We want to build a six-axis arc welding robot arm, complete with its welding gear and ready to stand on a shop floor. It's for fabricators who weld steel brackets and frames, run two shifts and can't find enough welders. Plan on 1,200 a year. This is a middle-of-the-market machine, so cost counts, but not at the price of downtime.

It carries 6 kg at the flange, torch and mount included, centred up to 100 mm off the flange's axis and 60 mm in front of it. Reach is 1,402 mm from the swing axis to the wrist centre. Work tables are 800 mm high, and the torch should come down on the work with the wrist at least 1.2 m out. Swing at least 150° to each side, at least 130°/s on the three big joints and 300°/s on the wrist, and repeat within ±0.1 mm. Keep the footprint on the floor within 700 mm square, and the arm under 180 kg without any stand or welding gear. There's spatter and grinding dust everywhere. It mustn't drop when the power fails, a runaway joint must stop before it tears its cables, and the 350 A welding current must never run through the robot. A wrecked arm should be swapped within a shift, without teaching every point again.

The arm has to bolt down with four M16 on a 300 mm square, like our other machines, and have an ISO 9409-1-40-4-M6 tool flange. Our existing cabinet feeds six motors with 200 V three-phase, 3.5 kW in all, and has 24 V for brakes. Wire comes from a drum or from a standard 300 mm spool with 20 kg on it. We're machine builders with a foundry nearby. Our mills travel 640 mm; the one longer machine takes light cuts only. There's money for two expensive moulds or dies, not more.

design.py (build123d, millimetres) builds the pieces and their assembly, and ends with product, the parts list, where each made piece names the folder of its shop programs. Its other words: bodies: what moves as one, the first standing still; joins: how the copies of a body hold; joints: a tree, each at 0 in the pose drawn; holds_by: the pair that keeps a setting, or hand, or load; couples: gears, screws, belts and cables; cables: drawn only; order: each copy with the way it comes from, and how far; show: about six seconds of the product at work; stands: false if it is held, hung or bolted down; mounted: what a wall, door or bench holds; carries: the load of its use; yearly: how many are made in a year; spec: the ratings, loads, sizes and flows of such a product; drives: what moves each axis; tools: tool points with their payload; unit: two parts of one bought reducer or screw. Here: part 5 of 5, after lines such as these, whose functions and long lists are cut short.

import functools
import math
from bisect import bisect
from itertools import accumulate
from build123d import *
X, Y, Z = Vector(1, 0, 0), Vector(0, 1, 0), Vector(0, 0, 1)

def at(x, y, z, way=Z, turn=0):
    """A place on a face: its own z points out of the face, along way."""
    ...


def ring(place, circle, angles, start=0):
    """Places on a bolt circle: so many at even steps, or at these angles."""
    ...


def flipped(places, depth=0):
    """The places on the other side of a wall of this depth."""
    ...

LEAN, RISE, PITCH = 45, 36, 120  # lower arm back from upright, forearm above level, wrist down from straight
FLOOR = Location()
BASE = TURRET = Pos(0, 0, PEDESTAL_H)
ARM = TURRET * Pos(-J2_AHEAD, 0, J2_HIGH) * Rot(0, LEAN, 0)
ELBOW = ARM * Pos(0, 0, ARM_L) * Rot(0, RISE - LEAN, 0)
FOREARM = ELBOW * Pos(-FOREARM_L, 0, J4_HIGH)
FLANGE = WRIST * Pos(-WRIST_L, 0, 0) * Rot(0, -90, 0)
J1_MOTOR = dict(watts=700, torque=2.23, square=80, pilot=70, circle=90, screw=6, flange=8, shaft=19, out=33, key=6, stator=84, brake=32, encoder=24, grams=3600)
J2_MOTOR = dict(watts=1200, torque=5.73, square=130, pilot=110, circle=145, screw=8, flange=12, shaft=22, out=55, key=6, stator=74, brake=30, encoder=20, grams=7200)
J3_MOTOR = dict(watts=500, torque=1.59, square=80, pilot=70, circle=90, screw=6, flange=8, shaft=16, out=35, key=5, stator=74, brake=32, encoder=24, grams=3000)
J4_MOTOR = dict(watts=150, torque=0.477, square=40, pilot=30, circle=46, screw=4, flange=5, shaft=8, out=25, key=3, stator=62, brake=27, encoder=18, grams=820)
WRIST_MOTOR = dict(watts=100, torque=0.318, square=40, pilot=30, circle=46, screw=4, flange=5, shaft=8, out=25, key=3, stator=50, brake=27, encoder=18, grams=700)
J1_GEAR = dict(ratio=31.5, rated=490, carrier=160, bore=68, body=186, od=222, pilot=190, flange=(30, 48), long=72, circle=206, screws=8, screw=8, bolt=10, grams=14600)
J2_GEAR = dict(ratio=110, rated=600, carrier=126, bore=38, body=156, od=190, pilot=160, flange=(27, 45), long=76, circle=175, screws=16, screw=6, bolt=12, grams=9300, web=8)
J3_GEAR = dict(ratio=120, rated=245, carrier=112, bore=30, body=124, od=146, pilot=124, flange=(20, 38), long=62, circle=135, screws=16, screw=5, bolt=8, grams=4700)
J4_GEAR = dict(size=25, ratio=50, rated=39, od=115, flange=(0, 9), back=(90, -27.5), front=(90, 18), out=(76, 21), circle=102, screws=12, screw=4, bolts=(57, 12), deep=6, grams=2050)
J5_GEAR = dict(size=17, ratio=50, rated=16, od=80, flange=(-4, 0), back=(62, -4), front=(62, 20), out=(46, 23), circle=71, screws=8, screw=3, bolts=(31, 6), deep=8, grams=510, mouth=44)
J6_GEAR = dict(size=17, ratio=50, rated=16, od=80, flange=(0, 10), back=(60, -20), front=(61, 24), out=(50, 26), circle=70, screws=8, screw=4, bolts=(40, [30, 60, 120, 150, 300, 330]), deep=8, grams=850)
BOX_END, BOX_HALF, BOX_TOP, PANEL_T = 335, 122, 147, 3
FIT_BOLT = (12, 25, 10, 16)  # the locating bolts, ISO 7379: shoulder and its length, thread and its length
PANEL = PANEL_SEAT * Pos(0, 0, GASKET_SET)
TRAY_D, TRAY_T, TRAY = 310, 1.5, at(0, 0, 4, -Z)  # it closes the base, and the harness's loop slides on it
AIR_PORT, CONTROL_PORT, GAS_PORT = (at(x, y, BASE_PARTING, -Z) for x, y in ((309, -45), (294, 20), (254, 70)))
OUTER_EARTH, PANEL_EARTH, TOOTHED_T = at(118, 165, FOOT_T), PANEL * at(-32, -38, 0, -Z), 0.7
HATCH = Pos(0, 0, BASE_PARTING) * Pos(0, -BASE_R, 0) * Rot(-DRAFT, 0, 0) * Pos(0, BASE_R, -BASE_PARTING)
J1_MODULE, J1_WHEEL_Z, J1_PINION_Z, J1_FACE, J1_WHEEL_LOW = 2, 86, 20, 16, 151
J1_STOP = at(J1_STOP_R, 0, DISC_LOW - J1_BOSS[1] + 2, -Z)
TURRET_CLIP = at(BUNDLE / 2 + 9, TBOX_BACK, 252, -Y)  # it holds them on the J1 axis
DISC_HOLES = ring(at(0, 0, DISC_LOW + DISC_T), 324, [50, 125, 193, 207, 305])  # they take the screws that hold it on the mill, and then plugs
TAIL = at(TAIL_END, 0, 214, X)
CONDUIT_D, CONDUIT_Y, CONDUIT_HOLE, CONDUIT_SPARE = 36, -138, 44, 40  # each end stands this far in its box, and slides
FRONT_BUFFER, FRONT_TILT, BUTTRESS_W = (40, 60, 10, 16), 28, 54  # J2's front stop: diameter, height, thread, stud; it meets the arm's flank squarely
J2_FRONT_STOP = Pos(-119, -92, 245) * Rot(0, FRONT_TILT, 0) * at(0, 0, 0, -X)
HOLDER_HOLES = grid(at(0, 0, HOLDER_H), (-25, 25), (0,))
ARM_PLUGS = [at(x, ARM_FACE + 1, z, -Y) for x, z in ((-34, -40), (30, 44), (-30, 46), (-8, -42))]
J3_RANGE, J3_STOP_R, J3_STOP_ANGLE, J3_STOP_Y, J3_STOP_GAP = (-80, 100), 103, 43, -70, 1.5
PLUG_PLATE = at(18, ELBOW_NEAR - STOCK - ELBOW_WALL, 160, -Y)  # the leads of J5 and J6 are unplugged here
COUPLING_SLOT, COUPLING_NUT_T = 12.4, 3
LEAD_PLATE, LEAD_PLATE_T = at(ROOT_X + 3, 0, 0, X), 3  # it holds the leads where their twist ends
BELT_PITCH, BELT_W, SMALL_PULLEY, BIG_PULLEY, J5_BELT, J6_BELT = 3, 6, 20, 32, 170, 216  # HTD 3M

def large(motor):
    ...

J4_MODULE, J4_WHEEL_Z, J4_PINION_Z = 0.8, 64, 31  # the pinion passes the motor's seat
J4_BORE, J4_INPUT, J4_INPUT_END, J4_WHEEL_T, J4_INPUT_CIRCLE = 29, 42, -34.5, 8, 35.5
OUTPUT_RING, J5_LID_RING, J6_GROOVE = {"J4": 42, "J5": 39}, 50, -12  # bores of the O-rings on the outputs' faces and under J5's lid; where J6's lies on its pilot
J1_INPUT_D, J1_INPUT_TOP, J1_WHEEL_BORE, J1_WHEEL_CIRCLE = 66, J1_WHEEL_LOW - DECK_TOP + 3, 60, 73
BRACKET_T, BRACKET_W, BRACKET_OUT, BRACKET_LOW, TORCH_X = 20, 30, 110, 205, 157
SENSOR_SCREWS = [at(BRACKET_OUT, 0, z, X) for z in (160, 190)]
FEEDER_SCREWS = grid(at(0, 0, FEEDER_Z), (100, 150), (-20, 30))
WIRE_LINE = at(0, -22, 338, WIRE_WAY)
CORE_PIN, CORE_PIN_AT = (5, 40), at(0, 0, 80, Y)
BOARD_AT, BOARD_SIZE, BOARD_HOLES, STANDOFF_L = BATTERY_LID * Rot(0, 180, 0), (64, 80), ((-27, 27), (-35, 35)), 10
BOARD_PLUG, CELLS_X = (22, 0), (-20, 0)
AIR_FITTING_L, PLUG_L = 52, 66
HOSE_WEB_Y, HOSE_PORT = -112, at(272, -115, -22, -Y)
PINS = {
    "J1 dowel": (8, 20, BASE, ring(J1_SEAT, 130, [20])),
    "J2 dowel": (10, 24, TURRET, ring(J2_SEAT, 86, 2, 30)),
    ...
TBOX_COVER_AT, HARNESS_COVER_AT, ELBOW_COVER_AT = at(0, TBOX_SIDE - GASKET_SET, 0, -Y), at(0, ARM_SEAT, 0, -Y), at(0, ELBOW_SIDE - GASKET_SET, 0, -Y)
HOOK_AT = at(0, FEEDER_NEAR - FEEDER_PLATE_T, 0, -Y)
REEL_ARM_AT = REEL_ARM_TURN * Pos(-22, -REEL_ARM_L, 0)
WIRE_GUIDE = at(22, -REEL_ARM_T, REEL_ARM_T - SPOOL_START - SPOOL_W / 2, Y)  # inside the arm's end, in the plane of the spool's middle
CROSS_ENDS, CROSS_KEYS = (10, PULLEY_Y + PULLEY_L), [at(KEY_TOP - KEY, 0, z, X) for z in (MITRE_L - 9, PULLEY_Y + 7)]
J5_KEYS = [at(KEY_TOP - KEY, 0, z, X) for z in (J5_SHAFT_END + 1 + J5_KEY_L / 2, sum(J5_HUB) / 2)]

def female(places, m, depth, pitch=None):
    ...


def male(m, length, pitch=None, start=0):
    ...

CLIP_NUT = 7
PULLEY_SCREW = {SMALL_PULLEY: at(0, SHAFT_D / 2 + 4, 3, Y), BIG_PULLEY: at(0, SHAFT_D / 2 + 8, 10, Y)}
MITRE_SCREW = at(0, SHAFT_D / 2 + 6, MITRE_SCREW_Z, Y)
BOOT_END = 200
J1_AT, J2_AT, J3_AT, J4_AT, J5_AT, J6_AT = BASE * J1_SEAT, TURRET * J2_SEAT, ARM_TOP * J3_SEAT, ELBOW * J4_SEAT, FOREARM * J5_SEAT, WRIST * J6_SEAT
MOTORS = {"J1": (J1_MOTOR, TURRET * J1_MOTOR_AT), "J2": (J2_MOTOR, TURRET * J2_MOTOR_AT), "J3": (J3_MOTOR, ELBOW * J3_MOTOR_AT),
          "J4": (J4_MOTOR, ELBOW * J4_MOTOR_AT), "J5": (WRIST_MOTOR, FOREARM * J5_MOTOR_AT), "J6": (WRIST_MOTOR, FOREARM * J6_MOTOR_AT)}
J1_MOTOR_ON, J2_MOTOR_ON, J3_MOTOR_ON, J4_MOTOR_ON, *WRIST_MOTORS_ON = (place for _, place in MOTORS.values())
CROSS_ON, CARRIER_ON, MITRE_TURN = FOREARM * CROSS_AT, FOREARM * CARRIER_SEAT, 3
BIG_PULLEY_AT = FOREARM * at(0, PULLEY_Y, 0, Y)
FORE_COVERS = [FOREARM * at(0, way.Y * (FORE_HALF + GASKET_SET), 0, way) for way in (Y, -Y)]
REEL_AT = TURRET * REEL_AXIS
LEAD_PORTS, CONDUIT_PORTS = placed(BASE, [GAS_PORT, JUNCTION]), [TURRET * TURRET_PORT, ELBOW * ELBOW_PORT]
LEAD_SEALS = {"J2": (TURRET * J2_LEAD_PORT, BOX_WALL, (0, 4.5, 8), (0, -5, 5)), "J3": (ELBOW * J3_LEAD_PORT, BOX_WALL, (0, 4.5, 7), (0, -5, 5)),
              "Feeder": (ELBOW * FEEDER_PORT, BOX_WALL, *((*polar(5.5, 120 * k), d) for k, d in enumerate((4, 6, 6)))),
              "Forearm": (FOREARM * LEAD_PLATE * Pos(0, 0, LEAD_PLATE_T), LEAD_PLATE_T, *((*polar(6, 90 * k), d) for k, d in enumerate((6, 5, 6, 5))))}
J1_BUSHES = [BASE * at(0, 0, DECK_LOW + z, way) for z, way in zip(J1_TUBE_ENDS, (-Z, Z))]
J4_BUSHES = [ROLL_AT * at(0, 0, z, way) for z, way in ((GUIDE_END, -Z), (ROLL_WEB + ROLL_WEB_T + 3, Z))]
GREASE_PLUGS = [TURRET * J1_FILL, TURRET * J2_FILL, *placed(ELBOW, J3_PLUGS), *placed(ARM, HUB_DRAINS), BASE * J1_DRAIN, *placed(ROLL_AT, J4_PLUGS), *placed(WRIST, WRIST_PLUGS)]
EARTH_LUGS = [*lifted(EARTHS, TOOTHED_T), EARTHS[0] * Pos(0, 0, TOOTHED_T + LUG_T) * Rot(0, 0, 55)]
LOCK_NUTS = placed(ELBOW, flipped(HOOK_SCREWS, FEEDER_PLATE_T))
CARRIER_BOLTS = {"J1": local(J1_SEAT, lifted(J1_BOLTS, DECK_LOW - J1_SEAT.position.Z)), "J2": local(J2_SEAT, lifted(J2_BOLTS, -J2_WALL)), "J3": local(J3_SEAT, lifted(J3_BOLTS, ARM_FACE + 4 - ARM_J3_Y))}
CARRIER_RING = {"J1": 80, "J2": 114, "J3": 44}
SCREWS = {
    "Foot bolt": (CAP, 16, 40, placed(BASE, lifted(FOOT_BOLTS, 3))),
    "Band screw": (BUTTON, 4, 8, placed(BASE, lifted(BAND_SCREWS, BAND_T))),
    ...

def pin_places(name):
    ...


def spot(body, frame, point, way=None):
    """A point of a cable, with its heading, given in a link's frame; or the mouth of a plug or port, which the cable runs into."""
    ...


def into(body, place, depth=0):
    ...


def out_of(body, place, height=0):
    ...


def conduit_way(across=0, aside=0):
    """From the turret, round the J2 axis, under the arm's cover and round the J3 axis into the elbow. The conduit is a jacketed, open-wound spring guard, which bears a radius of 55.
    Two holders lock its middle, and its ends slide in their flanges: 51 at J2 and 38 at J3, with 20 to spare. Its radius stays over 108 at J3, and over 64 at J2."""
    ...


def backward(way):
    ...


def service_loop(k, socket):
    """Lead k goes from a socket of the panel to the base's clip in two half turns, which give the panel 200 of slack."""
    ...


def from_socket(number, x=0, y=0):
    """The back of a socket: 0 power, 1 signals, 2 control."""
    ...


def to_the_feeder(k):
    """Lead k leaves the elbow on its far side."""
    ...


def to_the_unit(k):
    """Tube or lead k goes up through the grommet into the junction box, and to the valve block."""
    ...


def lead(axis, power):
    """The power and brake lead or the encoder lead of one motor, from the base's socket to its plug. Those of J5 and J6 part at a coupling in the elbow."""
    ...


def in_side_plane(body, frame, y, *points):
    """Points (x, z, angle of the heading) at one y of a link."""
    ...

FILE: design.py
def to_the_floor(d, x, y):
    """Straight down at x, y, and a way along the floor."""
    return [spot("base", FLOOR, (x, y, 180), (0, 0, -1)), spot("base", FLOOR, (x + 160, y, 18 + d / 2), (1, 0, -0.05))]


def cable(d, finish, *through):
    return {"d": d, "finish": f"{finish} rubber", "through": list(through)}


def hose(d, finish, start, x, y):
    return cable(d, finish, start, *to_the_floor(d, x, y), spot("base", FLOOR, (x + 300, y, d / 2), (1, 0, 0)))


LUG_MOUTH = at(21.5, 0, 2.45, X)
TORCH_TOP = FLANGE * at(TORCH_X, 0, 92, -Z)
TORCH_CABLE = [out_of("elbow", ELBOW * WIRE_LINE, BOOT_END), *in_side_plane("elbow", ELBOW, -16, (-460, 388, 188)), *in_side_plane("forearm", ELBOW, -6, (-712, 282, 223)), into("flange", TORCH_TOP)]
SENSOR_LEAD = [out_of("flange", FLANGE * at(TORCH_X, 20, 108, -Z)), *in_side_plane("forearm", ELBOW, 12, (-712, 282, 43)), *in_side_plane("elbow", ELBOW, 2, (-460, 388, 8), (-262, 384, -14)),
               *in_side_plane("elbow", ELBOW, 30, (-232, 340, -100), (-295, 266, -135)), spot("elbow", ELBOW, (-300, 92, 190), (0.7, 0.3, -0.7)), spot("elbow", ELBOW, (-30, 120, 168), (1, 0, 0))]
WIRE_CONDUIT = [*in_side_plane("elbow", ELBOW, 20, (198, 318, -8), (350, 322, 28)), *in_side_plane("base", FLOOR, 20, (960, 1220, -90)), *to_the_floor(20, 960, 20)]
WELD_CABLE = [spot("elbow", ELBOW, (150, 14, 268), (1, -0.2, -0.5)), *in_side_plane("elbow", ELBOW, -30, (262, 205, -24), (385, 212, 42)), *in_side_plane("base", FLOOR, -30, (818, 1358, 2), (920, 1180, -90)),
              *to_the_floor(18, 920, -30)]

# Supply: the cabinet's six amplifiers (200 V three-phase, 2,750 W in all), its brake rail (24 V, 3 A) and its encoder rail (5 V, 1.5 A) arrive at the panel's two sockets; the cabinet holds their fuses.
# Power socket (shell 36, insert 36-7, pins): seven contacts of 23 A for the phases of J1 and J2 and the base's earth, and forty of 13 A, of which 30 take the other phases, the motors' earths and the brake pairs.
# J1 700 W, 5 A (13 A peak), J2 1,200 W, 8 A (20 A) on 1.5 mm2; J3 500 W, 3.5 A (9 A) on 1 mm2; J4 150 W, 1.6 A (4 A), J5 and J6 100 W, 1 A (3 A) on 0.5 mm2.
# The leads are torsion cable, good for 360 degrees a metre; from the elbow's couplings to the motors of J5 and J6 they are loose fine-strand cores in a sleeve.
# An earth wire bonds the base and a strap the panel, each on bare metal under a toothed washer; the screw on the far foot takes the cell's own earth.
# Signal socket (shell 28, insert 28-21, which no power plug fits): serial pair and 5 V pair of each absolute encoder, and the shock sensor's contact, which lies in the cabinet's stop circuit.
# The battery board (3.6 V) keeps the encoders' count, and comes out on its own lid: its lead is spliced to their battery pairs behind the signal socket.
# Each amplifier guards its motor against overload. The cabinet's stop buttons cut the amplifiers and the brake rail, and the brakes close.
# Control socket (under the box, from the welding supply): the feeder's motor (24 V, 4 A), encoder and gas valve (24 V, 0.3 A), and the solenoids and pressure switch of the valve unit.
# Gas (2 bar) and air (6 bar) come by hose to the valve unit, which sends gas for welding, or air to blow out the nozzle, up the arm to the feeder
# Weld current (350 A) comes by the cable over the hook, and wire by the conduit from a drum; the reel is the other source, and is empty. The torch cable takes wire, gas and current on to the torch.
CABLES = [
    *(length for axis in range(1, 7) for power in (True, False) for length in lead(axis, power)),
    cable(CONDUIT_D, "black", *conduit_way()),
    cable(24, "black", *TORCH_CABLE),
    cable(4, "black", *service_loop(12, 1), *to_the_feeder(12), *backward(SENSOR_LEAD)),
    cable(20, "black", *WIRE_CONDUIT),
    cable(18, "black", *WELD_CABLE),
    hose(9, "#b8a24a", out_of("base", BASE * HOSE_PORT * at(0, 0, 10, -Y), 30), 288, -125),  # shielding gas
    hose(11, "#1f6f62", out_of("base", BASE * AIR_PORT, AIR_FITTING_L), 314, -45),  # air
    hose(14, "black", out_of("base", BASE * CONTROL_PORT, PLUG_L), 280, 20),  # control cable
    # under the covers
    cable(6, "black", into("base", BASE * HOSE_PORT, 18), spot("base", BASE, (256, 30, -28), (0, 1, 0)), *(into("base", BASE * GAS_PORT, h) for h in (-2, 16)), *to_the_unit(2)),  # gas
    cable(6, "blue", into("base", BASE * AIR_PORT, 16), spot("base", BASE, (304, -21, 51), (-0.3, 1, 0.1)), spot("base", BASE, (290, 52, 72), (-0.2, 0.8, 0.6)), *to_the_unit(1)),  # air
    cable(5, "grey", from_socket(2, 0, -8), *to_the_unit(3)),  # solenoids
    cable(6, "black", *backward(to_the_unit(0)), spot("base", BASE, (270, 22, 56), (-0.2, -1, -0.5)), *to_the_feeder(13), spot("elbow", ELBOW, (52, 116, 214), (0.5, 0, 1)), into("elbow", ELBOW * at(92, 66, 262, Y))),  # gas to the feeder
    cable(6, "grey", from_socket(2, 6, 0), spot("base", BASE, (275, 6, 55), (-1, -0.6, 0)), *to_the_feeder(14), spot("elbow", ELBOW, (74, 122, 218), (1, 0, 1)), into("elbow", ELBOW * at(128, 66, 276, Y))),  # feeder's lead
    cable(3, "red", out_of("base", BASE * BOARD_AT * Pos(*BOARD_PLUG, STANDOFF_L + 1.6), 8), spot("base", BASE, (296, 72, 78), (0, 1, 0.2)), spot("base", BASE, (298, 100, 104), (0, 0, 1)), spot("base", BASE, (300, 66, 130), (0, -1, 0)),
          spot("base", BASE, (296, 20, 104), (0, -0.7, -1)), *backward([from_socket(1, 6)])),  # battery, with 120 of slack for its lid
    cable(3.5, "#9cb82a", from_socket(0), spot("base", BASE, (300, -90, 72), (0, -1, -0.6)), spot("base", BASE, (302, -102, 50), (0, 0, -1)), spot("base", BASE, (304, -76, 32), (0, 1, 0)), spot("base", BASE, (304, 14, 52), (0, 1, 0)),
          into("base", EARTH_LUGS[0] * LUG_MOUTH)),  # earth
    cable(3.5, "#9cb82a", out_of("base", EARTH_LUGS[1] * LUG_MOUTH), spot("base", BASE, (312, 20, 62), (-0.3, 0.3, 1)), spot("base", BASE, (302, 50, 96), (0, 1, 0)), spot("base", BASE, (312, 84, 50), (0.1, 0.1, -1)),
          into("base", EARTH_LUGS[2] * LUG_MOUTH)),  # strap of the panel
]


# ---------------------------------------------------------------- the product

WHITE, BASE_BLUE, PEDESTAL_BLUE, MOTOR_BLACK = "#f2f0f2 paint", "#4184b6 paint", "#1f68b0 paint", "#1c1f22 paint"
STEEL, S355, CAST_ALU, BAR_ALU, GEAR_STEEL = "mild steel S235", "structural steel S355", "aluminium A356", "aluminium 6061-T6", "alloy steel 42CrMo4"
MADE = {
    "Floor plate": (STEEL, PEDESTAL_BLUE), "Column": (STEEL, PEDESTAL_BLUE), "Top plate": (STEEL, PEDESTAL_BLUE),
    "Base": ("cast iron", BASE_BLUE), "Base band": (STEEL, BASE_BLUE), "Base hatch": (STEEL, BASE_BLUE), "Harness tray": (STEEL, "zinc steel"),
    "Connector panel": (STEEL, "#3c4340 paint"), "Battery lid": (STEEL, "#3c4340 paint"), "Battery board": ("FR4", "green"), "Hose bracket": (STEEL, "#c9ccd8 paint"),
    "J1 wheel": (GEAR_STEEL, "steel"), "J1 pinion": (GEAR_STEEL, "steel"), "J1 cable tube": (STEEL, "steel"),
    "Turret": (CAST_ALU, WHITE), "Turret cover": (STEEL, WHITE), "Turret lid": (STEEL, WHITE), "Tail plate": (STEEL, "#a4aca8 paint"),
    "Lower arm": (CAST_ALU, WHITE), "Harness cover": (STEEL, WHITE), "Elbow housing": (CAST_ALU, WHITE), "Elbow cover": (STEEL, WHITE),
    "J4 gear case": (BAR_ALU, WHITE), "J4 motor plate": (BAR_ALU, "aluminium"), "J4 wheel": (GEAR_STEEL, "steel"), "J4 pinion": (GEAR_STEEL, "steel"),
    "Roll tube": (BAR_ALU, WHITE), "J4 cable tube": ("stainless steel 303", "steel"), "Forearm": (CAST_ALU, WHITE), "Forearm cover": ("aluminium A380", WHITE), "Motor plate": (STEEL, "zinc steel"),
    "Wrist body": (CAST_ALU, WHITE), "Bearing carrier": ("steel C45", "steel"), "J5 shaft": ("steel C45", "steel"), "J5 lid": (BAR_ALU, "aluminium"), "Cross shaft": ("steel C45", "steel"), "Tool flange": ("steel C45", "blackened steel"),
    "Torch post": (BAR_ALU, "aluminium"), "Torch bracket": (BAR_ALU, "#4a4f52 paint"), "Feeder bracket": (STEEL, WHITE), "Hook": (STEEL, "zinc steel"),
    "Reel foot": (STEEL, WHITE), "Reel post": (STEEL, WHITE), "Reel arm": (STEEL, WHITE), "Insulator": ("phenolic laminate", "#b9622f plastic"),
    "Insulator cap": ("phenolic laminate", "#b9622f plastic"), "Reel spindle": ("acetal (POM)", "black plastic"), "Reel shell": ("ABS", "#8794a6 plastic"),
    "Brake spring": ("spring steel", "steel"), "Stop pin": (S355, "blackened steel"), "J2 clamp ring": (S355, "steel"), "Plug plate": (STEEL, "zinc steel"), "Lead plate": (STEEL, "zinc steel"),
    "J3 clamp strip": (S355, "zinc steel"), "Spindle core": ("steel C45", "blackened steel"),
    **{f"{name} gasket": ("rubber NBR", "#8b8f93 rubber") for name in ("Panel", "Battery", "Turret", "Lid", "Elbow", "Forearm")},
}


def bought(name, finish, grams, material="steel", threads=()):
    return {"bought": name, "finish": finish, "material": material, "grams": round(grams, 1), **({"threads": threads} if threads else {})}


def motor_pieces(prefix, motor):
    name, grams = f"AC servo motor 200 V {motor['watts']} W, {motor['square']} mm flange, with 24 V brake and absolute encoder", motor["grams"]
    shares = {"stator": 0.52 * grams, "rotor": 0.23 * grams, "brake": 0.2 * grams, "encoder": 0.04 * grams, "power plug": 22 if large(motor) else 4, "encoder plug": 10 if large(motor) else 3}
    threads = {"rotor": female([at(0, 0, motor["out"])], 6, 18)} if large(motor) else {}
    return {f"{prefix} motor {part}": bought(name, "steel" if part == "rotor" else MOTOR_BLACK, share, threads=threads.get(part)) for part, share in shares.items()}


def cycloid_pieces(axis, gear, drive):
    name, grams = f"cycloidal reducer {gear['ratio']}:1, {gear['rated']} N m, with main bearings and seal", gear["grams"]
    pieces = {f"{axis} reducer case": bought(name, WHITE, 0.33 * grams),
              f"{axis} reducer carrier": bought(name, "steel", 0.62 * grams, threads=female(CARRIER_BOLTS[axis], gear["bolt"], 2 * gear["bolt"]))}
    return pieces | {drive[0]: bought(name, "steel", 0.05 * grams, threads=drive[1])}


def wave_pieces(axis, gear, kind, finish="steel", input_threads=()):
    name, grams = f"strain wave reducer size {gear['size']}, {gear['ratio']}:1, {kind}, with crossed roller bearing", gear["grams"]
    case, wave, output = (0.64, 0.08, 0.28) if gear is J5_GEAR else (0.66, 0.14, 0.2)  # shares of its mass; the open unit has no input shaft
    return {f"{axis} reducer case": bought(name, finish, case * grams), f"{axis} reducer input": bought(name, "steel", wave * grams, threads=input_threads),
            f"{axis} reducer output": bought(name, "steel", output * grams, threads=female(ring(at(0, 0, gear["out"][1]), *gear["bolts"]), 4, gear["deep"]))}


FEEDER, TORCH, GAS_UNIT = "feed unit with gear motor 24 V 80 W and four rolls", "MIG torch 350 A with shock sensor", "air unit with pressure switch, solenoids 24 V and filter"
PLUG_THREAD = [{"male": is_male, "d": 44, "pitch": 1.41, "from": (0, 0, 19), "to": (0, 0, 9)} for is_male in (True, False)]  # 1 3/4-18 UNS, drawn 44 across
BEARING_61811, BEARING_61808, BEARING_698 = "ball bearing 61811, 55 x 72 x 9", "sealed ball bearing 61808, 40 x 52 x 7", "BEARING 698"
BUFFER_BAR = "urethane buffer bar 32 x 62 x 48, 90 Shore A, bonded to a steel plate"
BRIGHT = ("Harness cover screw", "Buffer screw", "Conduit flange screw", "Tail plate screw", "Earth screw", "Panel earth screw", "Outer earth screw", "Insulator screw", "J2 case screw", "J3 case screw", "Root screw", "Forearm cover screw", "Hook screw")
BOUGHT = {
    **motor_pieces("J1", J1_MOTOR), **motor_pieces("J2", J2_MOTOR), **motor_pieces("J3", J3_MOTOR), **motor_pieces("J4", J4_MOTOR), **motor_pieces("Wrist", WRIST_MOTOR),
    **cycloid_pieces("J1", J1_GEAR, ("J1 reducer input", female(ring(at(0, 0, J1_INPUT_TOP), J1_WHEEL_CIRCLE, 6), 5, 11))),
    **cycloid_pieces("J2", J2_GEAR, ("J2 input gear", ())), **cycloid_pieces("J3", J3_GEAR, ("J3 input gear", ())),
    **wave_pieces("J4", J4_GEAR, "hollow shaft", input_threads=female(ring(at(0, 0, J4_INPUT_END, -Z), J4_INPUT_CIRCLE, 6), 3, 4.5)),
    **wave_pieces("J5", J5_GEAR, "open unit 27 long, wave generator with bore 8 and keyway"), **wave_pieces("J6", J6_GEAR, "closed unit 46 long, input shaft on its own bearings", "blackened steel"),
    **{f"{axis} case O-ring": bought(f"O-ring NBR {bore} x 2", "black rubber", 2, "rubber NBR") for axis, bore in (("J1", 185), ("J2", 155), ("J3", 120), ("J4", 89), ("J6", 56))},  # stretched into their grooves
    **{f"{name} O-ring": bought(f"O-ring NBR {bore} x 2", "black rubber", 0.6, "rubber NBR") for name, bore in (("J4 output", OUTPUT_RING["J4"]), ("J5 output", OUTPUT_RING["J5"]), ("J5 lid", J5_LID_RING))},
    **{f"{axis} carrier O-ring": bought(f"O-ring NBR {bore} x 2", "black rubber", 1, "rubber NBR") for axis, bore in CARRIER_RING.items()},
    "Motor O-ring": bought("O-ring NBR 72 x 2", "black rubber", 1, "rubber NBR"), "J2 motor O-ring": bought("O-ring NBR 112 x 2", "black rubber", 1, "rubber NBR"),
    "J1 tube O-ring": bought("O-ring NBR 45 x 2", "black rubber", 1, "rubber NBR"),
    "Plug ring": bought("flat sealing ring DIN 7603 10 x 14 x 1, copper, for M10", "copper", 0.6, "copper"), "Vent ring": bought("flat sealing ring DIN 7603 5 x 9 x 1, copper, for M5", "copper", 0.4, "copper"),
    "J1 tube seal": bought("shaft seal DIN 3760 45 x 62 x 8", "black rubber", 20, "rubber NBR"), "J4 tube seal": bought("shaft seal DIN 3760 28 x 40 x 7", "black rubber", 9, "rubber NBR"),
    **{f"{name} shaft seal": bought("shaft seal DIN 3760 8 x 16 x 7", "black rubber", 2, "rubber NBR") for name in ("Cross", "J5")}, "Wrist seal": bought("shaft seal 40 x 50 x 5", "black rubber", 7, "rubber NBR"),
    "Cross shaft key": bought("parallel key DIN 6885 A 3 x 3 x 12", "steel", 0.8), "J5 shaft key": bought("parallel key DIN 6885 A 3 x 3 x 8", "steel", 0.5),
    "J1 bearing inner": bought(BEARING_61811, "steel", 35), "J1 bearing outer": bought(BEARING_61811, "steel", 48),
    "Wrist bearing inner": bought(BEARING_61808, "steel", 13), "Wrist bearing outer": bought(BEARING_61808, "steel", 20),
    "Cross bearing inner": {"bought": BEARING_698}, "Cross bearing outer": {"bought": BEARING_698}, "J5 bearing inner": {"bought": BEARING_698}, "J5 bearing outer": {"bought": BEARING_698},
    "Small pulley": bought("toothed pulley HTD 3M, 20 teeth, bore 8 with keyway", "aluminium", 9, "aluminium", female([PULLEY_SCREW[SMALL_PULLEY]], 3, 4)),
    "Big pulley": bought("toothed pulley HTD 3M, 32 teeth, no hub, bore 8 with keyway", "aluminium", 17, "aluminium", female([PULLEY_SCREW[BIG_PULLEY] * Pos(0, 0, 1)], 3, 9)),
    "J5 belt": bought("toothed belt HTD 510-3M-6", "black rubber", 8, "rubber CR"), "J6 belt": bought("toothed belt HTD 648-3M-6", "black rubber", 10, "rubber CR"),
    "Mitre gear": bought("hardened mitre gear, module 1.5, 20 teeth, bore 8 with keyway", "blackened steel", 55, threads=female([MITRE_SCREW * Pos(0, 0, 1)], 4, 7)),
    "Flange dowel": {"bought": "ISO2338 6x16"}, "Core pin": {"bought": "ISO2338 {}x{}".format(*CORE_PIN)}, "Foot washer": {"bought": "ISO7089 M16"}, "Lock nut": {"bought": "ISO7040 M6"}, "Gas elbow nut": {"bought": "ISO4035 M10x1"},
    **{name: {"bought": f"ISO2338 {d}x{length}"} for name, (d, length, *_) in PINS.items()},
    "Locating bolt": bought("shoulder screw ISO 7379, 12 x 25, M10", "zinc steel", 47, threads=male(FIT_BOLT[2], FIT_BOLT[1] + FIT_BOLT[3], start=FIT_BOLT[1])),
    "Earth washer": bought("serrated washer DIN 6798 for M6", "zinc steel", 0.4), "Outer earth washer": bought("serrated washer DIN 6798 for M8", "zinc steel", 0.8),
    "Base clip": bought("lined harness clamp, 28 mm, with a captive nut M6", "zinc steel", 22, threads=female([at(0, 0, CLIP_NUT)], 6, CLIP_NUT)), "Turret clip": bought("lined harness clamp, 28 mm, with an eye for M6", "zinc steel", 19),
    "J1 tube bush": bought("nylon end bush for a tube of 39 bore", "black plastic", 5, "PA6"), "J4 tube bush": bought("nylon end bush for a tube of 25 bore", "black plastic", 2, "PA6"),
    **{f"{name} coupling": bought(f"M12 panel socket with its plug and cable clamps, {kind}", "nickel", 32, "brass", male(12, 6, 1)) for name, kind in (("Power", "M-coded, 6 poles, 630 V 8 A"), ("Signal", "A-coded, 8 poles"))},
    "Coupling nut": bought("lock nut M12 x 1 of a panel socket", "nickel", 2, "brass", female([at(0, 0, COUPLING_NUT_T)], 12, COUPLING_NUT_T, 1)),
    "Clip spacer": bought("aluminium spacer 6.4 x 13 x 13", "aluminium", 4, "aluminium"), "Earth terminal": bought("earth lug M6 for 2.5 mm2, tinned", "tin", 1, "copper"),
    "Spindle washer": bought("wide steel washer 10.5 x 30 x 2.5", "zinc steel", 12), "J3 buffer": bought("urethane buffer block 34 x 24 x 32, 90 Shore A, on a steel back with an M8 thread", "black rubber", 55, "TPU", female([at(0, 0, 0, -Z)], 8, 11)),
    "Pin pad": bought("urethane sleeve 20 x 28 x 46, 90 Shore A", "black rubber", 17, "TPU"), "Disc plug": bought("plug DIN 906 M10 x 1", "zinc steel", 4, threads=male(10, 8, 1)),
    "Eye bolt": bought("eye bolt DIN 580 M10", "zinc steel", 110, threads=male(10, 17)),
    "Grease plug": bought("plug DIN 906 M10 x 1", "zinc steel", 4, threads=male(10, 8, 1)), "Collar plug": bought("plug DIN 908 M10 x 1", "blackened steel", 8, threads=male(10, 8, 1)),
    "Buffer plate": bought(BUFFER_BAR, "zinc steel", 122), "Rear buffer": bought(BUFFER_BAR, "#e9e4cc rubber", 113, "TPU"),
    "Front buffer": bought("urethane buffer 40 x 60, 90 Shore A, with M10 stud", "black rubber", 120, "TPU", male(*FRONT_BUFFER[2:])),
    "Conduit flange": bought("split guide flange for a conduit of 36, with a bell mouth", "#e4e4e4 plastic", 14, "PA6"), "Lead grommet": bought("rubber grommet 19 x 25 for a wall of 10", "black rubber", 4, "rubber CR"),
    **{f"{name} lead grommet": bought(f"split rubber grommet with strain relief, 25 across, wall {wall}, for leads of " + ", ".join(str(d) for *_, d in leads), "black rubber", 7, "rubber CR") for name, (_, wall, *leads) in LEAD_SEALS.items()},
    "Conduit holder": bought("conduit holder, 36 mm, with locking rib and M4 inserts", "black plastic", 22, "PA6", female(HOLDER_HOLES, 4, 11)), "Holder cap": bought("cap for a conduit holder, 36 mm", "black plastic", 7, "PA6"),
    "Power socket": bought("keyed socket MS3102, shell 36, insert 36-7: 7 pins of 23 A and 40 of 13 A", "#3d4234 paint", 150, "aluminium"),
    "Socket": bought("keyed socket MS3102, shell 28, insert 28-21: 37 poles, for signals", "#3d4234 paint", 70, "aluminium"),
    "Control socket": bought("keyed socket MS3102, shell 28, 14 poles", "#3d4234 paint", 60, "aluminium", PLUG_THREAD[:1]), "Control plug": bought("keyed plug MS3106, shell 28, with cable clamp", "#262a26 paint", 130, "aluminium", PLUG_THREAD[1:]),
    "Standoff": bought("standoff M3 x 10, male and female", "brass", 2, "brass", male(3, PANEL_T) + female([at(0, 0, STANDOFF_L)], 3, 7)),
    "Gas elbow": bought("bulkhead hose elbow M10 x 1", "brass", 40, "brass", male(10, 10, 1)),
    "Air fitting": bought("bulkhead hose coupling M16 x 1.5", "chrome", 80, "brass", male(16, 10, 1.5)),
    "Junction box": bought(GAS_UNIT, "#33508f paint", 700, "aluminium"), "Valve block": bought(GAS_UNIT, "aluminium", 350, "aluminium"),
    "Filter cap": bought(GAS_UNIT, "#2f7fd0 plastic", 90, "PA6"), "Filter bowl": bought(GAS_UNIT, "#5d7383 plastic", 130, "PC"),
    "Torch mount": bought(TORCH, "#2b3338 paint", 350, "aluminium", female(flipped(SENSOR_SCREWS), 6, 13)), "Shock sensor": bought(TORCH, "#47606e paint", 700, "aluminium"),
    "Torch neck": bought(TORCH, "#33383a plastic", 600, "copper"), "Torch nozzle": bought(TORCH, "#454a48 paint", 120, "copper"),
    "Feeder base": bought(FEEDER, "black plastic", 250, "PA6", female(flipped(FEEDER_SCREWS), 6, 14)), "Feeder frame": bought(FEEDER, "#a8323c paint", 2200, "aluminium"),
    "Feeder lid": bought(FEEDER, "#aab4bc plastic", 80, "PC"), "Feeder cap": bought(FEEDER, "#aab4bc plastic", 30, "PC"), "Feeder motor": bought(FEEDER, MOTOR_BLACK, 1300),
    "Feeder knob": bought(FEEDER, "black plastic", 30, "PA6"), "Feeder terminal": bought(FEEDER, "black plastic", 150, "PA6"), "Feeder outlet": bought(FEEDER, "brass", 250, "brass"), "Cable boot": bought(FEEDER, "#2a86b0 plastic", 160, "PVC"),
    "Wire spool": bought("wire spool D300, EN ISO 544, without its wire", "black plastic", 750, "PS"), "Reel knob": bought("hand knob with M10 stud", "black plastic", 90, "PA6", male(10, 20)),
    "Brake washer": bought("friction washer 50.5 x 62 x 3, phenolic", "#6b4a2c plastic", 4, "phenolic laminate"),
    "Wire guide": bought("insulating wire guide M16 x 1.5, with bell mouth and conduit socket", "black plastic", 8, "PA6", male(16, 8, 1.5)),
    **{name: {"bought": f"{standard} M{m}x{length}", "finish": "zinc steel" if name in BRIGHT else "blackened steel"} for name, (standard, m, length, _) in SCREWS.items()},
}
COUNTS = {"Foot washer": 4, "Locating bolt": 2, "Earth washer": 2, "Plug ring": len(ARM_PLUGS), "Standoff": 4, "Eye bolt": 2, "Conduit holder": 2, "Collar plug": len(ARM_PLUGS), "Forearm cover": 2, "Motor plate": 2,
          "Cross bearing inner": 2, "Cross bearing outer": 2, "Reel shell": 2, "Brake washer": 2, "Forearm gasket": 2, "Holder cap": 2, "J4 tube bush": 2, "Cross shaft key": 2, "Power coupling": 2, "Signal coupling": 2,
          "Lock nut": 2, "Coupling nut": 4, "J3 buffer": 2, "J3 clamp strip": 2, "J5 shaft key": 2, "J5 bearing inner": 2, "J5 bearing outer": 2, "Disc plug": len(DISC_HOLES), **{name: len(row[3]) for name, row in (SCREWS | PINS).items()}}


def copies(*names):
    """All copies of these pieces; a name that ends in its number is that copy alone."""
    return [copy for name in names for copy in ([name] if name.rpartition("-")[2].isdigit() else [f"{name}-{k + 1}" for k in range(COUNTS.get(name, 1))])]


def motor_case(axis):
    prefix, number = (f"J{axis}", 1) if axis < 5 else ("Wrist", axis - 4)
    return [f"{prefix} motor {part}-{number}" for part in ("stator", "brake", "encoder", "power plug", "encoder plug")]


def motor_rotor(axis):
    return f"J{axis} motor rotor-1" if axis < 5 else f"Wrist motor rotor-{axis - 4}"


def conduit_end(number):
    return [f"Conduit flange-{number}", *(f"Conduit flange screw-{2 * number - k}" for k in (1, 0))]


FEEDER_PARTS = ["Feeder base", "Feeder frame", "Feeder lid", "Feeder cap", "Feeder motor", "Feeder knob", "Feeder terminal", "Feeder outlet", "Cable boot"]
TORCH_PARTS = ["Torch mount", "Shock sensor", "Torch neck", "Torch nozzle"]
BODIES = {
    "base": copies("Base"),
    "turret": copies("Turret", "J1 reducer case", "J1 case O-ring", "J1 case screw", "J1 tube seal", *motor_case(1), "J1 motor screw", "Motor O-ring-1", "Turret cover", "Turret lid", "Tail plate", "Turret cover screw", "Stop pin", "Stop pin screw", "Pin pad", "Clip spacer", "Turret clip", "Turret clip screw",
                     "Turret lid screw", "Tail plate screw", "Eye bolt", "Buffer plate", "Rear buffer", "Buffer screw", "Front buffer", "Grease plug-1", "Grease plug-2", "Disc plug", "J1 bearing outer", "Turret gasket", "Lid gasket",
                     *conduit_end(1), "J2 lead grommet", "J2 reducer carrier", "J2 carrier O-ring", "J2 carrier bolt", "J2 clamp ring", "J2 dowel", "Brake washer", "Brake spring", "Wire guide", "Spindle dowel", "Shell screw",
                     *motor_case(2), "J2 motor O-ring", "J2 motor screw", "Reel foot", "Reel post", "Reel arm", "Insulator", "Insulator cap", "Spindle core", "Core pin", "Reel spindle", "Reel shell", "Reel knob", "Reel foot screw", "Insulator screw", "Spindle screw", "Spindle washer"),
    "spool": copies("Wire spool"),
    "arm": copies("Lower arm", "J2 reducer case", "J2 case O-ring", "J2 case screw", "Harness cover", "Harness cover screw", "Conduit holder", "Holder screw", "Collar plug", "Grease plug-6", "Grease plug-7", "Vent screw", "Plug ring", "Vent ring",
                  "J3 buffer", "Stop screw", "J3 clamp strip", "Holder cap", "Holder cap screw", "J3 dowel", "J3 reducer carrier", "J3 carrier O-ring", "J3 carrier bolt"),
    "elbow": copies("Elbow housing", "J3 reducer case", "J3 case O-ring", "J3 case screw", *motor_case(3), "Motor O-ring-2", "J3 motor screw", "Elbow cover", "Elbow cover screw", "Grease plug-3", "Grease plug-4", "Grease plug-5",
                    *conduit_end(2), "J3 lead grommet", "Feeder lead grommet", "Elbow gasket", "Plug plate", "Plug plate screw", "Power coupling", "Signal coupling", "Coupling nut", "Gear case dowel", "Grease plug-9", "Grease plug-10",
                    "J4 gear case", "J4 motor plate", "J4 tube seal", "J4 reducer case", "J4 case O-ring", *motor_case(4), "Gear case screw", "J4 case screw", "J4 plate screw", "J4 motor screw",
                    "Feeder bracket", "Hook", *FEEDER_PARTS, "Feeder bracket screw", "Feeder screw", "Hook screw", "Lock nut"),

    "forearm": copies("Forearm", "Roll tube", "J4 reducer output", "J4 cable tube", "Roll tube screw", "Root screw", "Forearm cover", "Forearm cover screw", "Motor plate", "Motor plate screw", "Wrist motor screw",
                      *motor_case(5), *motor_case(6), "J5 belt", "J6 belt", "J5 reducer case", "J5 case screw", "Bearing carrier", "Carrier screw", "Wrist bearing inner", "Cross bearing outer",
                      "Cross shaft seal", "Forearm gasket", "J4 tube bush", "Lead plate", "Lead plate screw", "Forearm lead grommet", "Root dowel",
                      "J4 output O-ring", "J5 lid", "J5 lid O-ring", "J5 shaft seal", "J5 bearing outer-1"),
    "wrist": copies("Wrist body", "J5 reducer output", "J5 output screw", "Wrist bearing outer", "J6 reducer case", "J6 case screw", "Grease plug-11", "Grease plug-12",
                    "Wrist seal", "J5 output O-ring", "J5 bearing outer-2", "J6 case O-ring"),
    "flange": copies("Tool flange", "J6 reducer output", "Flange screw", "Flange dowel", "Torch post", "Torch post screw", "Torch bracket", "Torch bracket screw", "Torch mount screw", "Torch bracket dowel", "Torch mount dowel", *TORCH_PARTS),
    "J1 input": copies("J1 reducer input", "J1 wheel", "J1 wheel screw", "J1 bearing inner"), "J1 rotor": copies(motor_rotor(1), "J1 pinion", "J1 pinion screw"),
    "J2 rotor": copies(motor_rotor(2), "J2 input gear", "Input gear screw-1"), "J3 rotor": copies(motor_rotor(3), "J3 input gear", "Input gear screw-2"),
    "J4 input": copies("J4 reducer input", "J4 wheel", "J4 wheel screw"), "J4 rotor": copies(motor_rotor(4), "J4 pinion", "J4 pinion screw"),
    "J5 input": copies("J5 reducer input", "J5 shaft", "J5 shaft key", "J5 bearing inner", "Big pulley", "Big pulley screw"), "J5 rotor": copies(motor_rotor(5), "Small pulley-1", "Pulley screw-1"),
    "J6 input": copies("J6 reducer input", "Mitre gear-2", "Mitre gear screw-2"), "J6 rotor": copies(motor_rotor(6), "Small pulley-2", "Pulley screw-2"),
    "cross shaft": copies("Cross shaft", "Cross shaft key", "Small pulley-3", "Pulley screw-3", "Mitre gear-1", "Mitre gear screw-1", "Cross bearing inner"),
}


def way_of(place, sign=1):
    return [round(sign * v, 6) for v in Plane(place).z_dir]


def point_of(place):
    return [round(v, 4) for v in place.position]


def hinge(name, on, moves, place, limits=None, sign=1):
    return {"name": name, "type": "hinge", "on": on, "moves": moves, "at": point_of(place), "axis": way_of(place, sign), **({"range": limits} if limits else {})}


def put(names, place=None, travel=60, sign=1):
    """A step of the order: these come in along the z of a place, or against it."""
    names = [names] if isinstance(names, str) else names
    step_ = {"put": [copy for name in names for copy in ([name] if name[0] == "@" else copies(name))]}
    return step_ | ({"from": way_of(place, sign), "travel": travel} if place is not None else {})


def screw_in(name, *numbers, travel=0):
    """The steps for a set of screws: one for each direction."""
    _, m, length, places = SCREWS[name]
    ways = {}
    for k, place in enumerate(places, 1):
        if k in numbers or not numbers:
            ways.setdefault(tuple(way_of(place)), []).append(f"{name}-{k}")
    return [{"put": group, "from": list(way), "travel": travel or length + 2} for way, group in ways.items()]


def group(name, *steps):
    return {"group": name, "steps": [s for step_ in steps for s in (step_ if isinstance(step_, list) else [step_])]}


def each(name, places, travel=30, first=1):
    return [put(f"{name}-{k}", p, travel) for k, p in enumerate(places, first)]


def pin_in(name):
    return put(name, pin_places(name)[0], PINS[name][1])


def grease_plugs(*numbers):
    return [put(f"Grease plug-{k}", GREASE_PLUGS[k - 1], 12) for k in numbers]


def fit_conduit(number):
    return [put(f"Conduit flange-{number}", CONDUIT_PORTS[number - 1], 10), *screw_in("Conduit flange screw", 2 * number - 1, 2 * number)]


def fit_seal(name):
    return put(f"{name} lead grommet", LEAD_SEALS[name][0], 16)


def belt_motor(axis):
    k, place = axis - 4, WRIST_MOTORS_ON[axis - 5]
    return [group(f"J{axis} motor", put([*motor_case(axis), motor_rotor(axis)]), put(f"Motor plate-{k}", place, 30), screw_in("Wrist motor screw", 2 * k - 1, 2 * k), put(f"Small pulley-{k}", place, 20), screw_in("Pulley screw", k)),
            put(f"@J{axis} motor", place, 130), *screw_in("Motor plate screw", *range(4 * k - 3, 4 * k + 1))]


ORDER = group(
    "robot",
    put("Floor plate"), put("Column", FLOOR), put("Top plate", FLOOR),
    group("J1 gear", put(["J1 reducer case", "J1 reducer carrier", "J1 reducer input"]), put("J1 case O-ring", J1_AT, 90), put("J1 carrier O-ring", J1_AT, 10, -1), put("J1 wheel", J1_AT, 20), screw_in("J1 wheel screw")),
    group("shoulder", put("Turret"), put("J1 tube seal", TURRET, 90, -1), put(["J1 bearing inner", "J1 bearing outer"], TURRET, 80, -1), put("@J1 gear", TURRET, 110, -1), screw_in("J1 case screw"), grease_plugs(1, 2),
          put("Disc plug", TURRET, 12), put("Stop pin", J1_STOP, 60), put("Pin pad", J1_STOP, 50), screw_in("Stop pin screw"),
          put("Clip spacer", TURRET_CLIP, 10), put("Turret clip", TURRET_CLIP, 10), screw_in("Turret clip screw")),
    group("foot", put("Base"), put("Base band", BASE, 40), screw_in("Band screw"), grease_plugs(8), pin_in("J1 dowel"), put("@shoulder", BASE, 140), screw_in("J1 carrier bolt"), put("J1 tube O-ring", BASE, 10, -1), put("J1 cable tube", BASE, 210, -1), screw_in("J1 tube screw"),
          each("J1 tube bush", J1_BUSHES, 14), put("Harness tray", TRAY, 10), screw_in("Tray screw"),
          put("Hose bracket", BASE, 20, -1), screw_in("Hose bracket screw"), put("Gas elbow", BASE * HOSE_PORT, 22), put("Gas elbow nut", BASE * HOSE_PORT, 18, -1), put("Air fitting", BASE, 20, -1),
          put("Control socket", BASE, 22, -1), screw_in("Socket screw", *range(5, 9)), {"put": ["Base clip-1"], "path": [[0, 0, 30], [140, 0, 0]]}, screw_in("Base clip screw"),
          put("Earth washer-1", BASE, 10), put("Earth terminal-1", BASE, 10), put("Earth terminal-3", BASE, 10), screw_in("Earth screw"), each("Lead grommet", LEAD_PORTS, 16), put("Outer earth washer", BASE, 10), screw_in("Outer earth screw")),
    put("@foot", BASE, 120), put("Foot washer", BASE, 10), put("Locating bolt", BASE, 45), screw_in("Foot bolt"),
    put("Base hatch", BASE * HATCH * at(0, 0, 0, -Y), 30), screw_in("Hatch screw"), put("Tail plate", TURRET * TAIL, 12), screw_in("Tail plate screw"), put("Control plug", BASE, 14, -1),
    group("panel", put("Connector panel"), put(["Power socket", "Socket"], PANEL, 25), screw_in("Power socket screw"), screw_in("Socket screw", *range(1, 5)),
          put("Earth washer-2", PANEL_EARTH, 10), put("Earth terminal-2", PANEL_EARTH, 10), screw_in("Panel earth screw")),
    group("cells", put("Battery lid"), put("Standoff", BOARD_AT, 10), put("Battery board", BOARD_AT, 10), screw_in("Board screw")),
    put("Panel gasket", PANEL, 10), put("@panel", PANEL, 40), screw_in("Panel screw"), put("Battery gasket", PANEL, 10), put("@cells", PANEL, 40), screw_in("Battery lid screw"),
    put(["Junction box", "Valve block", "Filter cap", "Filter bowl"], BASE, 20), screw_in("Junction box screw"),
    group("J1 motor", put([*motor_case(1), motor_rotor(1)]), put("Motor O-ring-1", J1_MOTOR_ON, 40), put("J1 pinion", J1_MOTOR_ON, 40), screw_in("J1 pinion screw")),
    put("@J1 motor", TURRET, 200), screw_in("J1 motor screw"), fit_conduit(1), fit_seal("J2"),
    put("Lid gasket", TURRET, 20), put("Turret lid", TURRET, 20), screw_in("Turret lid screw"), put(["Buffer plate", "Rear buffer"], TURRET, 12), screw_in("Buffer screw"), put("Front buffer", J2_FRONT_STOP, 18),
    group("J2 gear", put(["J2 reducer case", "J2 reducer carrier"]), put("J2 case O-ring", J2_AT, 40), put("J2 carrier O-ring", J2_AT, 10, -1)),
    group("lower arm", put("Lower arm"), put("@J2 gear", J2_AT, 50, -1), screw_in("J2 case screw"), put(["Plug ring", "Vent ring"], J2_AT, 60), put(["Collar plug", "Grease plug-6", "Grease plug-7", "Conduit holder"], J2_AT, 60),
          screw_in("Vent screw"), screw_in("Holder screw"), put("J3 buffer", J3_AT, 30), screw_in("Stop screw"), pin_in("J3 dowel")),
    pin_in("J2 dowel"), put("@lower arm", J2_AT, 16), put("J2 clamp ring", J2_AT, 70, -1), screw_in("J2 carrier bolt"),
    group("J2 motor", put([*motor_case(2), motor_rotor(2)]), put("J2 motor O-ring", J2_MOTOR_ON, 60), put("J2 input gear", J2_MOTOR_ON, 60), screw_in("Input gear screw", 1, travel=70)), put("@J2 motor", J2_MOTOR_ON, 160, -1), screw_in("J2 motor screw"),
    put("Eye bolt", TURRET, 20), put("Turret gasket", TBOX_COVER_AT, 30), put("Turret cover", TBOX_COVER_AT, 30), screw_in("Turret cover screw"),
    group("J3 gear", put(["J3 reducer case", "J3 reducer carrier"]), put("J3 case O-ring", J3_AT, 40), put("J3 carrier O-ring", J3_AT, 10, -1)),
    group("couplings", put("Plug plate"), [put([f"Power coupling-{k}", f"Signal coupling-{k}"], ELBOW * at(0, 0, 0, way), 24) for k, way in ((1, -X), (2, X))], put("Coupling nut", PLUG_PLATE, 26, -1)),
    group("elbow", put("Elbow housing"), put("@J3 gear", J3_AT, 40, -1), screw_in("J3 case screw"), grease_plugs(3, 4, 5), pin_in("Gear case dowel"),
          fit_conduit(2), fit_seal("J3"), fit_seal("Feeder"), {"put": ["@couplings"], "path": [point_of(Rot(0, RISE, 0) * Pos(move)) for move in ((0, -28, 0), (-50, 0, 3), (0, -125, 0))]}, screw_in("Plug plate screw")),
    put("@elbow", J3_AT, 130), put("J3 clamp strip", J3_AT, 20, -1), screw_in("J3 carrier bolt"),
    group("J3 motor", put([*motor_case(3), motor_rotor(3)]), put("Motor O-ring-2", J3_MOTOR_ON, 40), put("J3 input gear", J3_MOTOR_ON, 40), screw_in("Input gear screw", 2, travel=80)), put("@J3 motor", J3_MOTOR_ON, 150, -1), screw_in("J3 motor screw"),
    group("J4 gear", put(["J4 reducer case", "J4 reducer output", "J4 reducer input"]), put("J4 case O-ring", J4_AT, 40, -1), put("J4 wheel", J4_AT, 10, -1), screw_in("J4 wheel screw")),
    group("J4 motor", put([*motor_case(4), motor_rotor(4)]), put("J4 pinion", J4_AT, 24), screw_in("J4 pinion screw")),
    group("J4 plate", put("J4 motor plate"), put("J4 tube seal", J4_AT, 12, -1), put("@J4 motor", J4_AT, 30, -1), screw_in("J4 motor screw")),
    group("J4 drive", put("J4 gear case"), put("@J4 gear", J4_AT, 50), screw_in("J4 case screw"), put("@J4 plate", J4_AT, 25, -1), screw_in("J4 plate screw"), grease_plugs(9, 10)),
    group("J4 tube", put("J4 cable tube"), each("J4 tube bush", J4_BUSHES, 14)),
    put("@J4 drive", J4_AT, 130), screw_in("Gear case screw"), put("J4 output O-ring", J4_AT, 10), put("Roll tube", J4_AT, 40), screw_in("Roll tube screw"), put("@J4 tube", J4_AT, 175),
    group("J6 gear", put(["J6 reducer case", "J6 reducer output", "J6 reducer input"]), put("J6 case O-ring", J6_AT, 45, -1), put("Mitre gear-2", J6_AT, 25, -1), screw_in("Mitre gear screw", 2)),
    group("cross shaft", put("Bearing carrier"), put("Cross shaft seal", CROSS_ON, 18), put(["Cross bearing inner-1", "Cross bearing outer-1"], CROSS_ON, 10, -1), put(["Cross bearing inner-2", "Cross bearing outer-2"], CROSS_ON, 10), put("Cross shaft", CROSS_ON, 40, -1),
          put("Cross shaft key", CROSS_ON * CROSS_KEYS[0], 6), put("Mitre gear-1", CROSS_ON, 25, -1), screw_in("Mitre gear screw", 1), put("Small pulley-3", CROSS_ON, 20), screw_in("Pulley screw", 3)),
    group("wrist", put("Wrist body"), put("Wrist seal", CROSS_ON, 16), put(["Wrist bearing inner", "Wrist bearing outer"], CROSS_ON, 12), grease_plugs(11, 12)),
    group("forearm", put("Forearm"), pin_in("Root dowel"), put("Lead plate", FOREARM * LEAD_PLATE, 10), screw_in("Lead plate screw"), fit_seal("Forearm")),
    put("@forearm", J4_AT, 20), screw_in("Root screw", travel=440),  # the driver runs along the bare forearm
    group("J5 shaft", put("J5 shaft"), put(["J5 bearing inner-2", "J5 bearing outer-2"], J5_AT, 10), put("J5 shaft key-2", J5_AT * J5_KEYS[1], 6), put("J5 reducer input", J5_AT, 36, -1)),
    group("J5 lid", put("J5 lid"), put(["J5 bearing inner-1", "J5 bearing outer-1"], J5_AT, 10), put("J5 shaft seal", J5_AT, 10, -1)),
    group("J5 gear", put(["J5 reducer case", "J5 reducer output"]), put("J5 output O-ring", J5_AT, 10), put("J5 lid O-ring", J5_AT, 10, -1), put("@J5 shaft", J5_AT, 30, -1), put("@J5 lid", J5_AT, 26, -1), put("J5 shaft key-1", J5_AT * J5_KEYS[0], 6)),
    put("@wrist", FOREARM * at(0, 0, 0, -X), 120), put("@J5 gear", J5_AT, 35, -1), screw_in("J5 case screw"), screw_in("J5 output screw"),
    put("@cross shaft", CROSS_ON, 50), screw_in("Carrier screw"), put("@J6 gear", J6_AT, 60), screw_in("J6 case screw"), put("Big pulley", BIG_PULLEY_AT, 20), screw_in("Big pulley screw", travel=50),
    belt_motor(5), belt_motor(6), {"put": ["J5 belt-1"], "in_place": "wound"}, {"put": ["J6 belt-1"], "in_place": "wound"},  # the belts are endless: each is laid on slack, and its motor drawn back in the slots
    each("Forearm gasket", FORE_COVERS), each("Forearm cover", FORE_COVERS), screw_in("Forearm cover screw"),
    put("Tool flange", FLANGE, 10), screw_in("Flange screw"), put("Flange dowel", FLANGE, 12),
    put("Holder cap", J2_AT, 40), screw_in("Holder cap screw"), put("Harness cover", ARM * HARNESS_COVER_AT, 20), screw_in("Harness cover screw"), put("Elbow gasket", ELBOW_COVER_AT, 20), put("Elbow cover", ELBOW_COVER_AT, 20), screw_in("Elbow cover screw"),
    put("Torch post", FLANGE, 12), screw_in("Torch post screw"), pin_in("Torch bracket dowel"), put("Torch bracket", FLANGE, 10), screw_in("Torch bracket screw"),
    pin_in("Torch mount dowel"), put(TORCH_PARTS, FLANGE * SENSOR_SCREWS[0], 20), screw_in("Torch mount screw"),
    put("Feeder bracket", ELBOW, 50), screw_in("Feeder bracket screw"), put(FEEDER_PARTS, ELBOW, 30), screw_in("Feeder screw"), put("Hook", HOOK_AT, 20), screw_in("Hook screw"), each("Lock nut", LOCK_NUTS, 14),
    group("spindle", put("Spindle core"), put("Reel spindle", REEL_AT, 100), put("Core pin", REEL_AT * CORE_PIN_AT, 50)),
    group("reel holder", put("Reel foot"), put("Reel post", TURRET), put("Reel arm", REEL_AT, 60, -1), put("Insulator", REEL_AT, 10, -1), pin_in("Spindle dowel"), put("@spindle", REEL_AT, 25), put("Spindle washer", REEL_AT, 10, -1), screw_in("Spindle screw"),
          put("Insulator cap", REEL_AT, 14, -1), screw_in("Insulator screw"), put("Wire guide", REEL_ARM_AT * WIRE_GUIDE, 18)),
    put("@reel holder", TURRET, 20), screw_in("Reel foot screw"), put("Reel shell-1", REEL_AT, 140), screw_in("Shell screw"), put("Brake washer-1", REEL_AT, 140), put("Wire spool", REEL_AT, 140),
    put("Brake washer-2", REEL_AT, 30), put("Brake spring", REEL_AT, 30), put("Reel shell-2", REEL_AT, 70), put("Reel knob", REEL_AT, 24),
)["steps"]

J1_STAGE, J4_STAGE, J5_STAGE = J1_WHEEL_Z / J1_PINION_Z, J4_WHEEL_Z / J4_PINION_Z, BIG_PULLEY / SMALL_PULLEY
J3_POSE = RISE - LEAN


def drive(axis, ratio, efficiency, speed, limit=math.inf, **words):
    """The amplifier allows 2.5 times the motor's rated torque, or the reducer's limit if that is less."""
    torque = MOTORS[f"J{axis}"][0]["torque"] * ratio * efficiency
    return {"joint": f"J{axis}", "by": [motor_case(axis)[0], motor_rotor(axis)], "rated": int(torque), "peak": int(min(2.5 * torque, limit)), "speed": speed, "brake": True, **words}


product = {
    "name": "Six-axis arc welding robot, 6 kg, on its pedestal",
    "yearly": 1200,
    "pieces": {name: {"folder": name.lower().replace(" ", "_"), "material": material, "finish": finish} for name, (material, finish) in MADE.items()} | BOUGHT,
    "bodies": BODIES,
    "joins": [["Column-1", "Floor plate-1", "weld"], ["Top plate-1", "Column-1", "weld"], ["Reel post-1", "Reel foot-1", "weld"], ["Reel arm-1", "Reel post-1", "weld"],
              ["J1 tube seal-1", "Turret-1", "press"], ["J4 tube seal-1", "J4 motor plate-1", "press"], ["J4 cable tube-1", "Roll tube-1", "press"], ["Flange dowel-1", "Tool flange-1", "press"],
              ["J5 shaft seal-1", "J5 lid-1", "press"], ["Wrist seal-1", "Wrist body-1", "press"], ["Core pin-1", "Spindle core-1", "press"], ["Pin pad-1", "Stop pin-1", "press"], ["Cross shaft seal-1", "Bearing carrier-1", "press"],
              ["J1 bearing outer-1", "Turret-1", "press"], ["Rear buffer-1", "Buffer plate-1", "glue"],
              *([f"J{axis} tube bush-{k}", f"J{axis} cable tube-1", "press"] for axis in (1, 4) for k in (1, 2)),
              *([pin, f"{seat}-1", "press"] for name, seat in zip(PINS, ("Base", "Turret", "Lower arm", "Elbow housing", "Forearm", "Torch post", "Torch bracket", "Insulator")) for pin in copies(name)),
              *([f"{name} lead grommet-1", f"{wall}-1", "snap"] for name, wall in zip(LEAD_SEALS, ("Turret", "Elbow housing", "Elbow housing", "Lead plate"))),
              *([f"Lead grommet-{k}", "Base-1", "snap"] for k in (1, 2))],
    "joints": [
        hinge("J1", "base", "turret", J1_AT, [-170, 170]),
        hinge("J2", "turret", "arm", J2_AT, [-145 - LEAN, 83 - LEAN], -1),
        hinge("J3", "arm", "elbow", J3_AT, [end - J3_POSE for end in J3_RANGE]),
        hinge("J4", "elbow", "forearm", J4_AT, [-180, 180]),
        hinge("J5", "forearm", "wrist", J5_AT, [-140 - PITCH, 140 - PITCH]),
        hinge("J6", "wrist", "flange", J6_AT, [-360, 360]),
        hinge("J1 input", "turret", "J1 input", J1_AT), hinge("J1 rotor", "turret", "J1 rotor", J1_MOTOR_ON, sign=-1),
        hinge("J2 rotor", "turret", "J2 rotor", J2_MOTOR_ON, sign=-1), hinge("J3 rotor", "elbow", "J3 rotor", J3_MOTOR_ON, sign=-1),
        hinge("J4 input", "elbow", "J4 input", J4_AT), hinge("J4 rotor", "elbow", "J4 rotor", J4_MOTOR_ON),
        hinge("J5 input", "forearm", "J5 input", J5_AT), hinge("J5 rotor", "forearm", "J5 rotor", WRIST_MOTORS_ON[0], sign=-1),
        hinge("J6 input", "wrist", "J6 input", J6_AT), hinge("J6 rotor", "forearm", "J6 rotor", WRIST_MOTORS_ON[1]),
        hinge("cross shaft", "wrist", "cross shaft", CROSS_ON),  # its bearings sit in the forearm, on the J5 axis; its turn is counted from the wrist
        hinge("spool", "turret", "spool", REEL_AT) | {"holds_by": ["Brake washer-2", "Wire spool-1"]},
    ],
    "couples": [
        {"follows": "J1 input", "drive": "J1", "ratio": J1_GEAR["ratio"], "between": ["J1 reducer input-1", "J1 reducer carrier-1"], "unit": True},
        {"follows": "J1 rotor", "drive": "J1 input", "ratio": -J1_STAGE, "between": ["J1 pinion-1", "J1 wheel-1"]},
        {"follows": "J2 rotor", "drive": "J2", "ratio": -J2_GEAR["ratio"], "between": ["J2 input gear-1", "J2 reducer case-1"], "unit": True},
        {"follows": "J3 rotor", "drive": "J3", "ratio": -J3_GEAR["ratio"], "between": ["J3 input gear-1", "J3 reducer carrier-1"], "unit": True},
        {"follows": "J4 input", "drive": "J4", "ratio": -J4_GEAR["ratio"], "between": ["J4 reducer input-1", "J4 reducer output-1"], "unit": True},
        {"follows": "J4 rotor", "drive": "J4 input", "ratio": -J4_STAGE, "between": ["J4 pinion-1", "J4 wheel-1"]},
        {"follows": "J5 input", "drive": "J5", "ratio": -J5_GEAR["ratio"], "between": ["J5 reducer input-1", "J5 reducer output-1"], "unit": True},
        {"follows": "J5 rotor", "drive": "J5 input", "between": ["Small pulley-1", "Big pulley-1"], "belt": "J5 belt-1"},
        {"follows": "J6 input", "drive": "J6", "ratio": -J6_GEAR["ratio"], "between": ["J6 reducer input-1", "J6 reducer output-1"], "unit": True},
        {"follows": "cross shaft", "drive": "J6 input", "ratio": -1, "between": ["Mitre gear-1", "Mitre gear-2"]},
        {"follows": "J6 rotor", "drive": "cross shaft", "between": ["Small pulley-2", "Small pulley-3"], "belt": "J6 belt-1"},
    ],
    "drives": [drive(1, J1_GEAR["ratio"] * J1_STAGE, 0.8, 150), drive(2, J2_GEAR["ratio"], 0.8, 160), drive(3, J3_GEAR["ratio"], 0.8, 170),
               drive(4, J4_GEAR["ratio"] * J4_STAGE, 0.43, 340), drive(5, J5_GEAR["ratio"] * J5_STAGE, 0.63, 340, 34), drive(6, J6_GEAR["ratio"], 0.65, 520, **{"with": "J5"})],
    "tools": [{"on": "Tool flange-1", "at": point_of(FLANGE), "payload_kg": 6}],
    "carries": [{"on": ["Wire spool-1"], "newtons": 200}],  # a full spool's 20 kg of wire
    "cables": CABLES,
    "order": ORDER,
    "show": [
        {"move": {"J1": -40, "J2": -55, "J3": -20, "J5": -65}, "seconds": 1.5},
        {"move": {"J1": 20, "J2": -90, "J3": 30, "J4": 20, "J5": -55, "J6": 45}, "seconds": 2, "steady": True},
        {"move": {"J1": 45, "J2": -70, "J3": -15, "J4": -50, "J5": -145, "J6": -70}, "seconds": 1.2},
        {"move": {"J1": 0, "J2": 0, "J3": 0, "J4": 0, "J5": 0, "J6": 0}, "seconds": 1.4}],
    "stands": False,
    "mounted": ["Floor plate-1"],
    "spec": {"grams": 155000 + 97000 + 14000},
}
